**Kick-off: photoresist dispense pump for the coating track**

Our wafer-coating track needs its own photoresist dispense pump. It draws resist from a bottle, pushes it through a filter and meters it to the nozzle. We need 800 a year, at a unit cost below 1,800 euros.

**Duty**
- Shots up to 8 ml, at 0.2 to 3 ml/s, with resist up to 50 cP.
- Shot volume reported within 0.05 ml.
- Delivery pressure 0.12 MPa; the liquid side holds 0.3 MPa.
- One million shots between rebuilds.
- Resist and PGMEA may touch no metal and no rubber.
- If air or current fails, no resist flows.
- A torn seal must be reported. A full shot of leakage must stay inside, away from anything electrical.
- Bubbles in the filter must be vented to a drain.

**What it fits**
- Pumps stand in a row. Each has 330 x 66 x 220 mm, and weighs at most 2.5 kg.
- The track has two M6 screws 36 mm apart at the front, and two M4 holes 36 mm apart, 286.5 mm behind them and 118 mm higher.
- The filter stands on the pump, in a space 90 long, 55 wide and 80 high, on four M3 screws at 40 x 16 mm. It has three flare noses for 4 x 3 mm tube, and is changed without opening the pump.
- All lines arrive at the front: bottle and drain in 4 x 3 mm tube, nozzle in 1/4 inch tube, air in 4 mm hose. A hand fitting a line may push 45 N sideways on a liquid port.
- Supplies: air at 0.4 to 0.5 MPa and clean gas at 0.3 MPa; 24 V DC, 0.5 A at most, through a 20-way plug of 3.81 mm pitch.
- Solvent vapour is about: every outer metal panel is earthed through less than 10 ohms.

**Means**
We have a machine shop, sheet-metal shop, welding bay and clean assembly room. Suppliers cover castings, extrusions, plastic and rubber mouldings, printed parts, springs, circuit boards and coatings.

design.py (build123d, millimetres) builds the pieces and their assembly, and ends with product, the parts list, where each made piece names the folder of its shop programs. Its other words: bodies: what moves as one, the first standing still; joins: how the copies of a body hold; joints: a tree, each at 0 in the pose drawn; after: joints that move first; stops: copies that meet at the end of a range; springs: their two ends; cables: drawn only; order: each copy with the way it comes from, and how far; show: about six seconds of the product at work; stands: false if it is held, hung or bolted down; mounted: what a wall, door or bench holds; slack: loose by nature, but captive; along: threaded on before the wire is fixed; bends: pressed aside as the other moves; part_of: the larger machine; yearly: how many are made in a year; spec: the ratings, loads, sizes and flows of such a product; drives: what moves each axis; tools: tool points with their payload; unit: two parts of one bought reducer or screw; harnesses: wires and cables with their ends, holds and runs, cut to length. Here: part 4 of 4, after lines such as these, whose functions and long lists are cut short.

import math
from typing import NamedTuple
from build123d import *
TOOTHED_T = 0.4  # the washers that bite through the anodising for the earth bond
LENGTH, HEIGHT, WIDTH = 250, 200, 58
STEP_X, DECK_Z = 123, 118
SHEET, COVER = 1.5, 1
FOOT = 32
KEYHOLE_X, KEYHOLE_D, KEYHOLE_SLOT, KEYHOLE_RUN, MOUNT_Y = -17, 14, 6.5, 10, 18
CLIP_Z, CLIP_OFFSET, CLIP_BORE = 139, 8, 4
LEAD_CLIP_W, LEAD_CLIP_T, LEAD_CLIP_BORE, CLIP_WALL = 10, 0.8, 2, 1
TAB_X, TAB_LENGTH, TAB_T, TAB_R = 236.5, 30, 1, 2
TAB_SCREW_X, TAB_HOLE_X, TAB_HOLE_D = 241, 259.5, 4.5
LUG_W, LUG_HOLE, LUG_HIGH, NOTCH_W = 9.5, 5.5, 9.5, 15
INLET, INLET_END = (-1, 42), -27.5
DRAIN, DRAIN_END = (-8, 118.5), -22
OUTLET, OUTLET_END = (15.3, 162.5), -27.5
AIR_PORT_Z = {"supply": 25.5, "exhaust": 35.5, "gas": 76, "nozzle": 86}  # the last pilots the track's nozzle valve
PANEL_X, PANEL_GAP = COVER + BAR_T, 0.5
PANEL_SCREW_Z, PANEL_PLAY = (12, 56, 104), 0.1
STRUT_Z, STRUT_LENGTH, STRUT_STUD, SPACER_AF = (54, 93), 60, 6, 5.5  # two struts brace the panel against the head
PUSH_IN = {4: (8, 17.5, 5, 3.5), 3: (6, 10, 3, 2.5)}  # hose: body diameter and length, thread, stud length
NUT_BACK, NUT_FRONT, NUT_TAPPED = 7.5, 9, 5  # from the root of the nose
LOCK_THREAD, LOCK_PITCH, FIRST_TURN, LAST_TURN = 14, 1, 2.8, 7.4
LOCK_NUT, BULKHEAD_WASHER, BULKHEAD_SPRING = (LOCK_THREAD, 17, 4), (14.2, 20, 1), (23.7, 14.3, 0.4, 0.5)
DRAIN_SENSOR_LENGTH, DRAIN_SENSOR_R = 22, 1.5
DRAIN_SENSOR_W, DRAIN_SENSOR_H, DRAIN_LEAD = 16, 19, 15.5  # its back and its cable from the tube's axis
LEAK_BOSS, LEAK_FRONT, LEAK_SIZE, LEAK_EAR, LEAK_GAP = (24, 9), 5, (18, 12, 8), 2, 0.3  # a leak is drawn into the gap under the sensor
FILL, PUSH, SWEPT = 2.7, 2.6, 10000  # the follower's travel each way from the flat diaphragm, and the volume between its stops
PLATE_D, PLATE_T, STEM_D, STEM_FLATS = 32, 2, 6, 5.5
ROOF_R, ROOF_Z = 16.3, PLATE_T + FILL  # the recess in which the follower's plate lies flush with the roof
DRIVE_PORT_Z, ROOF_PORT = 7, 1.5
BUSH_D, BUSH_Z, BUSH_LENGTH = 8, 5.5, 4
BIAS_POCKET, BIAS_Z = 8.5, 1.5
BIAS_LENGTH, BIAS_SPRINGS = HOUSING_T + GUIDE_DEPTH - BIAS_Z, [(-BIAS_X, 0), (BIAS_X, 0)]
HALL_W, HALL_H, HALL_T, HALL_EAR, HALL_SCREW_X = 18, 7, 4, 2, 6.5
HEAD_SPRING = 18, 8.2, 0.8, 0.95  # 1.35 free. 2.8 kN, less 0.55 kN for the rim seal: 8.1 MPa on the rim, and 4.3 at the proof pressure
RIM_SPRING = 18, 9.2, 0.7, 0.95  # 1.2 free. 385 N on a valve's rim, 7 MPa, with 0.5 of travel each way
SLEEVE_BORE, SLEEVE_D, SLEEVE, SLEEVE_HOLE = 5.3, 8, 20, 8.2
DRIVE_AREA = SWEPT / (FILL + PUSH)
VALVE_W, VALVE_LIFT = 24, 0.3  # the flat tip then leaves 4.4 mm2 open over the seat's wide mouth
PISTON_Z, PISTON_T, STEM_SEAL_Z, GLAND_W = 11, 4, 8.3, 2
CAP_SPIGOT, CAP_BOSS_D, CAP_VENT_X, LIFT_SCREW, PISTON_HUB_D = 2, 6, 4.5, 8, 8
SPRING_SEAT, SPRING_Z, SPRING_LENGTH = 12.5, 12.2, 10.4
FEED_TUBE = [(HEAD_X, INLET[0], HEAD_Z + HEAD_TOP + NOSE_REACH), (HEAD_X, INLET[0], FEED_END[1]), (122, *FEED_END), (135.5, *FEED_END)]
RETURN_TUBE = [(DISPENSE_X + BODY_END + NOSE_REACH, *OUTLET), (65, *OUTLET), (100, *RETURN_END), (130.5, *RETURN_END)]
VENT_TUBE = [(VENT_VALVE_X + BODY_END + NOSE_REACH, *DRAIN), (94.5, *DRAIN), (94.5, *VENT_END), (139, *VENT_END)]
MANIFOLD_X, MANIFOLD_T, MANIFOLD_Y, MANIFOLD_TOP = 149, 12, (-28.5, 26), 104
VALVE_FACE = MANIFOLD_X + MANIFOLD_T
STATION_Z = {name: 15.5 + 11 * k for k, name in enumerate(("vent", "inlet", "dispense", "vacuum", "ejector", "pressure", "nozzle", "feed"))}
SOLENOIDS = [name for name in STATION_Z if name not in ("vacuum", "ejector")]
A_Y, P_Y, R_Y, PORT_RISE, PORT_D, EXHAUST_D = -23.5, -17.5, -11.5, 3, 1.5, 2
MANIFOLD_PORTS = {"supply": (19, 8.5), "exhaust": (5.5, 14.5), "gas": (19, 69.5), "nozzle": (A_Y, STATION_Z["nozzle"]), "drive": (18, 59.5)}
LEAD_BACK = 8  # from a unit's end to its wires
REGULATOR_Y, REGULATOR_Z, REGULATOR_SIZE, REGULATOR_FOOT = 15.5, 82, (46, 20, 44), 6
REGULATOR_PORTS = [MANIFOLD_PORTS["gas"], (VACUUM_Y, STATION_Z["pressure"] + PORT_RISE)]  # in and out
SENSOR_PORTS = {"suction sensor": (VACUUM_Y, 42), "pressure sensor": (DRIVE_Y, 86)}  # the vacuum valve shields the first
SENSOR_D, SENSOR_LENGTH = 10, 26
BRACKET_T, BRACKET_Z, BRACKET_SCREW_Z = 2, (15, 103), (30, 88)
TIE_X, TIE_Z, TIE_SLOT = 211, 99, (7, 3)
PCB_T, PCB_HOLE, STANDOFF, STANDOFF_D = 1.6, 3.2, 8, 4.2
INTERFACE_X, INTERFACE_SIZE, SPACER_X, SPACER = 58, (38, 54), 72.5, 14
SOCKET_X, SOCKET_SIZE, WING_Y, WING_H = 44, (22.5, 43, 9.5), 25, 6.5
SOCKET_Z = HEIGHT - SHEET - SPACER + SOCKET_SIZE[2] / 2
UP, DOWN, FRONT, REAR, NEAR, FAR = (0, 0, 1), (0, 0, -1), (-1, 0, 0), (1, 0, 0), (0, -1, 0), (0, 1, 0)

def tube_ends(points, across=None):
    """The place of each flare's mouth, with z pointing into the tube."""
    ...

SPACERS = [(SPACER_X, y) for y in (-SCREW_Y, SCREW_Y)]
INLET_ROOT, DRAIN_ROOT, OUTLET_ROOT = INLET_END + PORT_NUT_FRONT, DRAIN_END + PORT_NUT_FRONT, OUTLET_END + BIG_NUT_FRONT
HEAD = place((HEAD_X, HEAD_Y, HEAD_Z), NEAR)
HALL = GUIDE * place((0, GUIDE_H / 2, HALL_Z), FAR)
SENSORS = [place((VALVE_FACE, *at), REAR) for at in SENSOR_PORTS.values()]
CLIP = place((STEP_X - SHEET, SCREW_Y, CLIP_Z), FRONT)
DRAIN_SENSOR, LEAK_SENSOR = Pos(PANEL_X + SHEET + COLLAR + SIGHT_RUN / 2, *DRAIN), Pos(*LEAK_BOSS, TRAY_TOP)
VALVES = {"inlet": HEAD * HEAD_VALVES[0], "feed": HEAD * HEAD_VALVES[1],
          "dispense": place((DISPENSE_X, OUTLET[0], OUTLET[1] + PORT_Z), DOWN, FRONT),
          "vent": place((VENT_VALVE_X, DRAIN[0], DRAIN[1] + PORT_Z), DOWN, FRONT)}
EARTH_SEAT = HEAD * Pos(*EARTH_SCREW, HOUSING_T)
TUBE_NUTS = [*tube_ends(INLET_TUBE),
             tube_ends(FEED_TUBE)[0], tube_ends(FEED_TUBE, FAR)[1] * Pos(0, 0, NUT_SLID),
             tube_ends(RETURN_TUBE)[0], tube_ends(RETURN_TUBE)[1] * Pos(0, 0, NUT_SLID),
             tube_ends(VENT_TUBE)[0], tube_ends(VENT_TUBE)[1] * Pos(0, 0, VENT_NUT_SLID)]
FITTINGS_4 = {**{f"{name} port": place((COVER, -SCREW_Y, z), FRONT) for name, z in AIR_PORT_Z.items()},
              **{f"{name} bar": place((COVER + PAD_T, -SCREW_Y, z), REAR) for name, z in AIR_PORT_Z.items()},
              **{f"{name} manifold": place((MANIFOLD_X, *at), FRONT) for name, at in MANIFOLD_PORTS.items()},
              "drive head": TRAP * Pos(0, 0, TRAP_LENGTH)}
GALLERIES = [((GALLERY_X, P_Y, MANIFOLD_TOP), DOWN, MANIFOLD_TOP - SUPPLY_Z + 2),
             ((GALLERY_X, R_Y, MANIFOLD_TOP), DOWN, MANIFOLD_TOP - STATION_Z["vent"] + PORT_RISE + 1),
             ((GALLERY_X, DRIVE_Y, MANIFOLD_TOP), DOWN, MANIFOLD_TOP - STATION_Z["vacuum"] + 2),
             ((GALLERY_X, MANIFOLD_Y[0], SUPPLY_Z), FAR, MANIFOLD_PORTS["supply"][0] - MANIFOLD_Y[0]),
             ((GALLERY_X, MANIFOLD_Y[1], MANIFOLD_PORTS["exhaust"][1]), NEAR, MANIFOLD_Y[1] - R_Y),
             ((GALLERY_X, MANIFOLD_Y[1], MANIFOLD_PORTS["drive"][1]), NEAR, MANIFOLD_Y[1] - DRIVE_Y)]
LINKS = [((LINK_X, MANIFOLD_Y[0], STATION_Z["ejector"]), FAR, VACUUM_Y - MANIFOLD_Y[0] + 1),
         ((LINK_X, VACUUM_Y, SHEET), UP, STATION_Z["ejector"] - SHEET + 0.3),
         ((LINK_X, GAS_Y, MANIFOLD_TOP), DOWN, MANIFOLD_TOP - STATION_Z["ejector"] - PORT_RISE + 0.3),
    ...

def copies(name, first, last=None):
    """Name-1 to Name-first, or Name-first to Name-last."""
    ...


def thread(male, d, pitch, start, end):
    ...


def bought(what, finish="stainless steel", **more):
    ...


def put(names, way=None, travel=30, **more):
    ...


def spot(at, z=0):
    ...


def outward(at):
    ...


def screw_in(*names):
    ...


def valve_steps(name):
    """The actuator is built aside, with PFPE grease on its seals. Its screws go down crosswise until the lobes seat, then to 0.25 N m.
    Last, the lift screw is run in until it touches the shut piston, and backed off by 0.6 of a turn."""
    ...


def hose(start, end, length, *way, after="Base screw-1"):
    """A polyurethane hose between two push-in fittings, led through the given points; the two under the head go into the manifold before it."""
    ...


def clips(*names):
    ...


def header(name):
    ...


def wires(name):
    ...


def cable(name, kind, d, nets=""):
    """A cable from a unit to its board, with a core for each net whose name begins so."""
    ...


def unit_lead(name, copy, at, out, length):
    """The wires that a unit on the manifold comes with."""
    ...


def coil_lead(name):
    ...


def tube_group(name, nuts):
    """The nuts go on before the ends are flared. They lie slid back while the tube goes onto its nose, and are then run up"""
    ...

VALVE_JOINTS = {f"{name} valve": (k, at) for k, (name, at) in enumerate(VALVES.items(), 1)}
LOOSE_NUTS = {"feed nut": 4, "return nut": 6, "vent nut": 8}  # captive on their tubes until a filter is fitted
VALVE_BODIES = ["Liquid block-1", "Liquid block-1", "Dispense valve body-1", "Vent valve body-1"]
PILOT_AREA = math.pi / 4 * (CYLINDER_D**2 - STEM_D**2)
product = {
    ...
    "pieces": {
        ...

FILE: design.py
        "Lift screw": bought(f"ISO4026 M3x{LIFT_SCREW}"),
        **{name: bought("ISO4032 M3") for name in ("Clip nut", "Rear nut")},
        "Tab nut": bought("CLINCH M3"),
        "Lock nut": bought("thin hexagon panel nut M14x1, 17 across flats", material="stainless steel 303",
                           threads=[thread(False, LOCK_THREAD, LOCK_PITCH, LOCK_NUT[-1], 0)]),
        "Bulkhead washer": bought("shim washer DIN 988 14x20x1", material="stainless steel 304"),
        "Bulkhead disc spring": bought("disc spring washer, bearing series, {}x{}x{}".format(*BULKHEAD_SPRING),
                                       material="stainless spring steel 301"),
        "Bolt washer": bought("ISO7089 M5"),
        "Toothed washer": bought("toothed lock washer M3, DIN 6797 J", material="stainless spring steel 301"),
        **{name: bought("ISO7089 M3") for name in ("Washer", "Cap washer")},
        "Spring washer": bought("spring lock washer M3, JIS B 1251", material="stainless spring steel 301"),
        **{name: bought("disc spring washer DIN 2093 {}x{}x{}".format(*sizes), material="stainless spring steel 301")
           for name, sizes in (("Disc spring", HEAD_SPRING), ("Rim disc spring", RIM_SPRING))},
        "Dowel": bought("ISO2338 3x22"),
        "Standoff": bought("STANDOFF M3x8"),
        "Stop sleeve": bought(f"round spacer {SLEEVE_BORE}x{SLEEVE_D}x{SLEEVE}", material="stainless steel 303"),
        "Deck spacer": bought("round spacer 3.2x6x6", material="stainless steel 303"),
        "Board spacer": bought("hexagon spacer M3x14", "nickel", material="brass C360", threads=[thread(False, 3, 0.5, SPACER, 0)]),
        "Strut": bought("hexagon spacer M3x60, male and female", "nickel", material="brass C360",
                        threads=[thread(False, 3, 0.5, 0, STRUT_STUD + 1), thread(True, 3, 0.5, STRUT_LENGTH, STRUT_LENGTH + STRUT_STUD)]),
    },
    # Only the middle of a diaphragm moves with its body: its rim is clamped in the frame, and keeps a valve's stem from turning
    "bodies": {"frame": ["Chassis-1"], "follower": ["Follower-1", "Pump diaphragm-1", "Magnet carrier-1", "Magnet-1"],
               **{name: [f"Tube nut-{k}"] for name, k in LOOSE_NUTS.items()},
               **{f"{name} stem": [f"{piece}-{k}" for piece in ("Valve piston", "Valve diaphragm", "Stem seal", "Piston seal")]
                  for name, (k, at) in VALVE_JOINTS.items()}},
    "joins": [["Guide bush-1", "Air housing-1", "press"], ["Magnet-1", "Magnet carrier-1", "glue"],
              *([name, "Air housing-1", "press"] for name in copies("Dowel", 2)),  # m6 in H7, and shut in at both ends
              *([f"Pilot insert-{k}", f"Valve housing-{k}", "press"] for k, at in VALVE_JOINTS.values()),  # knurled, set hot
              *([name, "Manifold bracket-1", "press"] for name in copies("Standoff", 4)),  # self-clinching
              *([name, "Chassis-1", "press"] for name in copies("Tab nut", 2)),  # self-clinching
              ["Magnet carrier-1", "Follower-1", "glue"],  # screwed in with threadlocker
              *([name, "Air manifold-1", "glue"]  # screwed in with anaerobic sealant
                for name in copies("Gallery plug", len(GALLERIES)) + copies("Link plug", len(LINKS))),
              # The shipping plugs are pushed in by hand, and pulled out when the pump is installed
              ["Port plug-1", "Inlet union-1", "press"], ["Port plug-2", "Drain stub-1", "press"],
              ["Outlet plug-1", "Dispense valve body-1", "press"],
              ["Sight tube-1", "Drain stub-1", "weld"], ["Sight tube-1", "Vent valve body-1", "weld"],
              *([name, held, "tie"]  # a ratchet strap, once round both
                for name in copies("Cable tie", 2) for held in ("Sight tube-1", "Drain sensor-1")),
              *([f"Lead clip-{k}", on, "glue"]  # by its own adhesive foot
                for k, on in enumerate(("Chassis-1", "Drip tray-1", "Chassis-1"), 1)),
              # The valves' screws clamp plastics, and are kept by threadlocker
              *([name, "Backing plate-1", "glue"] for name in copies("Valve screw", 8)),
              *([name, "Outlet base-1" if k < 4 else "Valve base-1", "glue"] for k, name in enumerate(copies("Tie screw", 8))),
              *([f"Lift screw-{k}", f"Valve cap-{k}", "glue"]  # once set, it is kept by a threadlocker for plastics
                for k, at in VALVE_JOINTS.values()),
              ["Host socket-1", "Interface board-1", "solder"], ["Host socket-1", "Hood-1", "snap"]],
    "joints": [{"name": "stroke", "type": "slide", "on": "frame", "moves": "follower",
                "at": spot(HEAD, BUSH_Z + BUSH_LENGTH / 2), "axis": list(FAR), "range": [-FILL, PUSH]},
               *({"name": name, "type": "slide", "on": "frame", "moves": f"{name} stem",
                  "at": spot(at, STEM_SEAL_Z), "axis": outward(at), "range": [0, VALVE_LIFT]}
                 for name, (k, at) in VALVE_JOINTS.items()),
               # The filter's three nuts also slide along their tubes
               *({"name": name, "type": "hinge", "on": "frame", "moves": name, "at": spot(TUBE_NUTS[k - 1], NUT_FRONT - 1),
                  "axis": list(REAR), "slack": True} for name, k in LOOSE_NUTS.items())],
    "stops": [{"joint": "stroke", "at": -FILL, "between": ["Follower-1", "Air housing-1"]},
              # The diaphragm lands on the chamber's floor at the same time, and the floor bears the gas
              {"joint": "stroke", "at": PUSH, "between": ["Magnet carrier-1", "Guide bush-1"]},
              *({"joint": name, "at": 0, "between": [f"Valve diaphragm-{k}", VALVE_BODIES[k - 1]]}
                for name, (k, at) in VALVE_JOINTS.items()),
              *({"joint": name, "at": VALVE_LIFT, "between": [f"Valve piston-{k}", f"Lift screw-{k}"]}
                for name, (k, at) in VALVE_JOINTS.items())],
    "bends": [*(["Pump diaphragm-1", clamp] for clamp in ("Liquid block-1", "Air housing-1", "Rim seal-1")),
              *([f"Valve diaphragm-{k}", f"Backing ring-{k}"] for k, at in VALVE_JOINTS.values())],
    "springs": [*({"copy": f"Valve spring-{k}", "from": ["frame", spot(at, SPRING_Z + SPRING_LENGTH)],
                   "to": [f"{name} stem", spot(at, SPRING_Z)]} for name, (k, at) in VALVE_JOINTS.items()),
                *({"copy": f"Bias spring-{k}", "from": ["frame", spot(HEAD * Pos(*at), BIAS_Z + BIAS_LENGTH)],
                   "to": ["follower", spot(HEAD * Pos(*at), BIAS_Z)]} for k, at in enumerate(BIAS_SPRINGS, 1))],
    # The head works at 0.15 MPa and 0.2 at most, 4 ml a second; the pilots at 0.4 to 0.5 MPa. These forces act one way:
    # the ejector's vacuum draws the head back with up to 120 N, and the springs shut the valves
    "drives": [{"joint": "stroke", "by": ["Air housing-1", "Pump diaphragm-1"], "rated": round(0.15 * DRIVE_AREA),
                "peak": round(0.2 * DRIVE_AREA), "speed": 2.1, "brake": False},
               *({"joint": name, "by": [f"Valve housing-{k}", f"Valve piston-{k}"], "rated": round(0.4 * PILOT_AREA),
                  "peak": round(0.5 * PILOT_AREA), "speed": 20, "brake": False}
                 for name, (k, at) in VALVE_JOINTS.items())],
    "tools": [{"on": "Follower-1", "at": spot(HEAD), "payload_kg": 0.011}],  # the chamber's resist, which it pushes and doesn't carry
    # Supply: 24 V DC, 0.4 A, from the track through the host socket, the interface board's 1 A fuse and the host cable to the control board,
    # which makes 5 V for its logic and the stroke sensor. The track's stop button cuts it, and the springs then shut all liquid valves.
    # Loads: seven solenoid valves and the ejector's (25 mA each, low-side drivers, their own leads); the regulator (85 mA, 0 to 10 V command).
    # Inputs: suction and pressure sensor (15 mA each, 1 to 5 V), the regulator's monitor (1 to 5 V), the stroke sensor (10 mA at 5 V, 12 bit),
    # leak and drain sensor (17 mA each, open collector, the second by way of the interface board).
    # Earth, against static: the socket's earth pins reach the hood through a board spacer, and the air housing through the earth lead.
    # Countersunk screws, in bare seats and threads, bond the chassis to that, and drip tray, air port bar, manifold and valve bases in turn;
    # toothed washers bond the bracket, the port panel and both covers. Each is tested to under 1 ohm from the socket.
    "harnesses": [
        *map(coil_lead, STATION_Z),
        *(unit_lead(name, f"{name.capitalize()}-1", (VALVE_FACE + SENSOR_LENGTH, *at), REAR, 55) for name, at in SENSOR_PORTS.items()),
        unit_lead("regulator", "Regulator-1",
                  (VALVE_FACE + REGULATOR_SIZE[0] - LEAD_BACK, REGULATOR_Y, REGULATOR_Z - REGULATOR_SIZE[2] / 2), DOWN, 55),
        {"name": "Stroke sensor lead", "after": "Base screw-1",
         "ends": {"unit": {"on": "Stroke sensor-1", "by": "lead", "at": spot(HALL * Pos(0, -2.3), HALL_T), "out": list(UP)},
                  "board": header("stroke sensor")},
         "holds": clips("deck"),
         "runs": [["unit", 98, [110, -27, 100], [140, -22, 111], "deck", 75, [220, -13, 102], "board"]],
         "cables": [cable("stroke sensor", "3x0.05 screened cable", 2)]},
        {"name": "Leak sensor lead", "after": "Base screw-1",
         "ends": {"unit": {"on": "Leak sensor-1", "by": "lead", "out": list(REAR),
                           "at": spot(LEAK_SENSOR * Pos(LEAK_FRONT + LEAK_SIZE[0], 0), LEAK_EAR)}, "board": header("leak sensor")},
         "holds": clips("tray", "floor"),
         "runs": [["unit", 28, "tray", 122, [120, 26, 8], [150, 27.5, 6], [161, 27.5, 4], "floor", 60, [215, 18, 20], "board"]],
         "cables": [cable("leak sensor", "3x0.05 cable", 2)]},
        {"name": "Drain sensor lead", "after": "Base screw-1",
         "ends": {"unit": {"on": "Drain sensor-1", "by": "lead", "out": list(REAR),
                           "at": spot(DRAIN_SENSOR * Pos(DRAIN_SENSOR_LENGTH / 2, -DRAIN_LEAD))},
                  "board": {"board": "Interface board-1", "ref": "J3"}},
         "runs": [["unit", 130, [62, -24, 132], [95, -24, 162], [113, -21, 177], "board"]],
         "cables": [cable("drain sensor", "3x0.08 cable", 2.6)]},
        {"name": "Host cable", "after": "Base screw-1",
         "wires": [wire for wire in wires("host") if not wire[0].startswith("RS485")],
         "cables": [cable("host", "2x0.14 twisted pair", 2, "RS485")],
         "ends": {"unit": {"board": "Interface board-1", "ref": "J2"}, "board": header("host")},
         "holds": {"clip": {"by": "Cable clip-1", "at": spot(CLIP * Pos(0, -CLIP_OFFSET), CLIP_BORE / 2 + CLIP_WALL), "along": list(DOWN)},
                   "tie": {"tie": "Manifold bracket-1", "at": [TIE_X, MANIFOLD_Y[1], BRACKET_Z[1] + 2.3], "along": list(REAR)}},
         "runs": [{"via": ["unit", 80, [112, 13, 191], [114, 23, 172], "clip", 125, [120, 17, 116], [135, 22, 109], "tie", 38, "board"],
                   "cover": "sleeve"}]},
        {"name": "Earth lead", "after": "Base screw-1", "wires": [["EARTH", "board.1", "head.1", "AWG20 green-yellow"]],
         "ends": {"board": {"on": "Board screw-5", "by": "ring M3", "at": [*SPACERS[0], HEIGHT - SHEET - SPACER - PCB_T],
                            "out": list(REAR), "row": list(DOWN)},
                  "head": {"on": "Earth screw-1", "by": "ring M3", "at": spot(EARTH_SEAT, TOOTHED_T), "out": list(UP), "row": list(NEAR)}},
         "runs": [["board", 78, [93, -16, 165], "head"]]},
        hose("supply bar", "supply manifold", 125, (72, 2, 10), (100, 18, 9), after="Rear screw-3"),
        hose("exhaust bar", "exhaust manifold", 125, (50, -12, 22), (74, 5, 15), after="Rear screw-3"),
        hose("gas bar", "gas manifold", 130, (50, -2, 75), (74, 19, 70)),
        hose("nozzle manifold", "nozzle bar", 110),
        hose("drive manifold", "drive head", 145, (45, 18, 61), (24, 2, 63)),
        hose("inlet manifold", "inlet valve", 130, (76, -22, 38), (58, -4, 44), (66, 15, 37)),
        hose("feed manifold", "feed valve", 125, (80, -24, 90), (65, -12, 86), (64.5, 6, 87)),
        hose("dispense manifold", "dispense valve", 200, (95, -26, 46), (77, -27, 66), (78, -27, 100), (79, -19, 128), (72, 5, 140)),
        hose("vent manifold", "vent valve", 180, (84, -25, 16), (54, -27, 40), (26, -17, 56), (15, -10, 76)),
    ],
    "order": [
        put("Chassis-1"), put(["Lead clip-1", *copies("Tab nut", 2)], DOWN),
        {"group": "tray", "steps": [put("Drip tray-1"), put(["Leak sensor-1", "Lead clip-2"], UP), put("Leak sensor screw-1", UP)]},
        put("@tray", path=[[0, 0, LUG_HIGH], [0, 70, 0]]), put(copies("Tray screw", 2), DOWN),
        {"group": "air logic", "steps": [
            put("Air manifold-1"),
            *(put(f"{plug}-{k}", [-v for v in way], 10) for plug, holes in (("Gallery plug", GALLERIES), ("Link plug", LINKS))
              for k, (mouth, way, depth) in enumerate(holes, 1)),
            *screw_in(*(f"{name} manifold" for name in (*MANIFOLD_PORTS, *VALVES))),
            put(copies("Port gasket", len(FITTINGS_4) + 1, len(FITTINGS_4) + len(SENSORS)), REAR),
            put(["Suction sensor-1", "Pressure sensor-1"], REAR), put([*copies("Station gasket", 8), *copies("Regulator seal", 2)], REAR),
            put([*copies("Solenoid valve", len(SOLENOIDS)), "Vacuum valve-1", "Ejector-1", "Regulator-1"], REAR),
            put([*copies("Solenoid screw", 16), *copies("Regulator screw", 2)], REAR, 65),
            {"group": "controller", "steps": [
                put("Manifold bracket-1"), put(copies("Standoff", 4), REAR),
                put("Control board-1", FRONT, 100), put(copies("Board screw", 4), FRONT, 100)]},
            put("@controller", FAR, 70), put(copies("Bracket screw", 2), FAR)]},
        put("@air logic", FAR, 70), put("Toothed washer-4", NEAR), put(copies("Rear nut", 3), NEAR), put(copies("Rear screw", 3), REAR),
        put("Lead clip-3", FAR),
        {"group": "head", "steps": [
            put("Air housing-1"), put("Guide bush-1", NEAR), put([*copies("Dowel", 2), "Rim seal-1"], FAR), put("Follower-1", FAR),
            {"group": "magnet", "steps": [put("Magnet carrier-1"), put("Magnet-1", NEAR)]}, put("@magnet", NEAR),
            put("Pump diaphragm-1", FAR), put("Liquid block-1", FAR), put("Backing plate-1", FAR), put(copies("Stop sleeve", 4), FAR),
            put(copies("Disc spring", 4), FAR), put(copies("Disc spring", 5, 8), FAR), put(copies("Bolt washer", 4), FAR),
            put(copies("Head bolt", 4), FAR, 40),  # crosswise down to their sleeves, then to 4 N m
            put("Toothed washer-5", NEAR), put("Earth screw-1", NEAR),
            put([*copies("Bias spring", 2), "Guide seal-1"], NEAR), put("Guide cap-1", NEAR), put(copies("Guide screw", 2), NEAR),
            put("Stroke sensor-1", UP, 45), put(copies("Sensor screw", 2), UP, 45),
            put(f"Port gasket-{len(FITTINGS_4) + len(SENSORS) + 1}", FRONT), put("Liquid trap-1", FRONT), *screw_in("drive head"),
            put(copies("Strut", 2), FRONT), *valve_steps("inlet"), *valve_steps("feed")]},
        put("@head", path=[[0, 0, 1], [-22, 0, 0], [0, 0, 130]]), put(copies("Foot screw", 2), DOWN),
        {"group": "hood", "steps": [
            put("Hood-1"),
            {"group": "interface", "steps": [
                put("Interface board-1"), put(["Host socket-1", *copies("Board spacer", 2)], UP), put(copies("Board screw", 5, 6), DOWN)]},
            put("@interface", path=[[14, 0, 0], [0, 70, 0]]), put(copies("Roof screw", 2), UP),
            put("Cable clip-1", FRONT), put("Clip screw-1", REAR), put("Clip nut-1", FRONT)]},
        put("@hood", FAR, 70), put("Deck spacer-1", NEAR), put("Deck screw-1", UP, 100),
        tube_group("Feed tube", (3, 4)), put("@feed tube", path=[[0, 0, 16], [-30, 0, 0], [0, -60, 0]]),

        {"group": "dispense valve", "steps": [
            put("Outlet base-1"), put("Dispense valve body-1", DOWN), *valve_steps("dispense"),
            tube_group("Return tube", (5, 6)), put("@return tube", REAR)]},
        put("@dispense valve", path=[[0, -2, 0], [-150, 0, 0]]), put(copies("Mounting screw", 2), UP),
        {"group": "ports", "steps": [
            put("Port panel-1"), put("Air port bar-1", FRONT), put("Toothed washer-3", REAR), put(copies("Panel screw", len(PANEL_SCREW_Z)), REAR),
            *screw_in(*(f"{name} {side}" for name in AIR_PORT_Z for side in ("port", "bar"))),
            {"group": "vent valve", "steps": [
                put("Vent valve body-1"), put("Sight tube-1", FRONT), put("Drain stub-1", FRONT), put("Valve base-1", UP), *valve_steps("vent")]},
            put("@vent valve", REAR, 80), put("Inlet union-1", REAR, 50),
            *(put(copies(piece, 2), FRONT, 40) for piece in ("Bulkhead disc spring", "Bulkhead washer", "Lock nut")), put(copies("Lip screw", 2), UP),
            put("Drain sensor-1", NEAR), put(copies("Cable tie", 2), in_place="tied"),
            tube_group("Inlet tube", (1, 2)), put("@inlet tube", REAR), tube_group("Vent tube", (7, 8)), put("@vent tube", REAR)]},
        put("@ports", FRONT, 180), put(copies("Strut screw", 2), FRONT), put("Base screw-1", DOWN),
        put("Far cover-1", FAR), put(copies("Outlet screw", 2), FAR), put("Toothed washer-2", FAR), put(copies("Cover screw", 6, 10), FAR),
        put("Near cover-1", path=[[0, -2.4, 0], [-35, 0, 0], [0, -50, 0]]), put("Toothed washer-1", NEAR), put(copies("Cover screw", 5), NEAR),
        put("Washer-1", FRONT), put("Spring washer-3", FRONT), put("Flange screw-1", FRONT),
        put("Rear tab-1", UP), put(copies("Spring washer", 2), UP), put(copies("Tab screw", 2), UP),
        put([*copies("Port nut", 2), "Outlet nut-1"], FRONT), put([*copies("Port plug", 2), "Outlet plug-1"], FRONT),
    ],
    "show": [{"move": {"inlet valve": VALVE_LIFT}, "seconds": 0.2},
             {"move": {"stroke": -FILL}, "seconds": 1.3, "steady": True},
             {"move": {"inlet valve": 0}, "seconds": 0.2},
             {"move": {"feed valve": VALVE_LIFT, "dispense valve": VALVE_LIFT}, "seconds": 0.2},
             {"move": {"stroke": 0.6 * PUSH}, "seconds": 2.1, "steady": True},
             {"move": {"dispense valve": 0, "vent valve": VALVE_LIFT}, "seconds": 0.2},
             {"move": {"stroke": PUSH}, "seconds": 0.6, "steady": True},
             {"move": {"feed valve": 0, "vent valve": 0}, "seconds": 0.2},
             {"move": {"inlet valve": VALVE_LIFT}, "seconds": 0.2},
             {"move": {"stroke": 0}, "seconds": 1.3, "steady": True},
             {"move": {"inlet valve": 0}, "seconds": 0.2}],
    "spec": {
        "size": [FOOT + TAB_X + TAB_LENGTH, WIDTH + 2 * COVER, HEIGHT],
        "grams": 2100,
        "volts": 24, "watts": 9.5, "range_c": [15, 30], "bar": 3,  # the liquid side's proof pressure
        "wetted": [*VALVE_BODIES[1:], "Pump diaphragm-1", *copies("Valve diaphragm", 4), "Inlet union-1", "Drain stub-1",
                   *(f"{name} tube-1" for name in ("Inlet", "Feed", "Return", "Vent", "Sight"))],
        "mates": [["Chassis-1", "two keyholes for M6, 36 apart", [KEYHOLE_X - KEYHOLE_RUN, 0, 0], list(DOWN)],
                  ["Rear tab-1", "two holes for M4, 36 apart", [TAB_HOLE_X, 0, DECK_Z], list(DOWN)],
                  ["Inlet union-1", "flare nose for PFA 4x3", [INLET_ROOT, *INLET], list(FRONT)],
                  ["Drain stub-1", "flare nose for PFA 4x3", [DRAIN_ROOT, *DRAIN], list(FRONT)],
                  ["Dispense valve body-1", "flare nose for PFA 6.35x4.35", [OUTLET_ROOT, *OUTLET], list(FRONT)],
                  *([f"{name} tube-1", "flare for the filter's nose", list(points[-1]), list(REAR)]
                    for name, points in (("Feed", FEED_TUBE), ("Return", RETURN_TUBE), ("Vent", VENT_TUBE))),
                  *([f"Air fitting-{k}", "push-in 4", spot(FITTINGS_4[f"{name} port"], PUSH_IN[4][1]), list(FRONT)]
                    for k, name in enumerate(AIR_PORT_Z, 1)),
                  ["Host socket-1", "20-way plug, pitch 3.81", [SOCKET_X, 0, SOCKET_Z], list(FRONT)]],
        "meets": ["photoresist", "PGMEA"],
        "loads": [*({"in": f"{name}-1", "bar": 3} for name in ("Liquid block", "Air housing", "Dispense valve body", "Vent valve body")),
                  *({"in": f"{name}-1", "bar": 5} for name in ("Air manifold", "Valve housing")),
                  *({"on": on, "newtons": 45, "way": list(way), "at": at} for way in (REAR, DOWN)  # a hand that fits a tube
                    for on, at in (("Drain stub-1", [DRAIN_ROOT, *DRAIN]), ("Inlet union-1", [INLET_ROOT, *INLET])))],
        # The liquid's narrowest way is no bore but the ring-shaped gap at an open seat
        "flows": [{"of": "photoresist", "bar": 1.5, "in": [PANEL_X, *INLET], "out": spot(TUBE_NUTS[3], 2), "bore": 0.5,
                   "open": {"inlet valve": VALVE_LIFT, "feed valve": VALVE_LIFT}, "shut": {"inlet valve": 0, "feed valve": 0}},
                  {"of": "photoresist", "bar": 1.5, "in": spot(TUBE_NUTS[5], 2), "out": [OUTLET_ROOT, *OUTLET], "bore": 0.5,
                   "open": {"dispense valve": VALVE_LIFT}, "shut": {"dispense valve": 0}},
                  {"of": "photoresist", "bar": 1.5, "in": spot(tube_ends(VENT_TUBE)[1], 2), "out": [DRAIN_ROOT, *DRAIN], "bore": 0.5,
                   "open": {"vent valve": VALVE_LIFT}, "shut": {"vent valve": 0}},
                  {"of": "air", "bar": 2, "in": spot(FITTINGS_4["drive head"], 2),
                   "out": spot(HEAD * Pos(0, ROOF_R + ROOF_PORT), PLATE_T / 2), "bore": 1},
                  *({"of": "air", "bar": bar, "in": spot(FITTINGS_4[f"{name} manifold"], 2), "out": [VALVE_FACE - 1, y, z], "bore": 1}
                    for name, bar, y, z in (("supply", 5, P_Y, STATION_Z["feed"] + PORT_RISE), ("gas", 3, *REGULATOR_PORTS[0]),
                                            ("drive", 2, A_Y, STATION_Z["pressure"])))],
    },
}
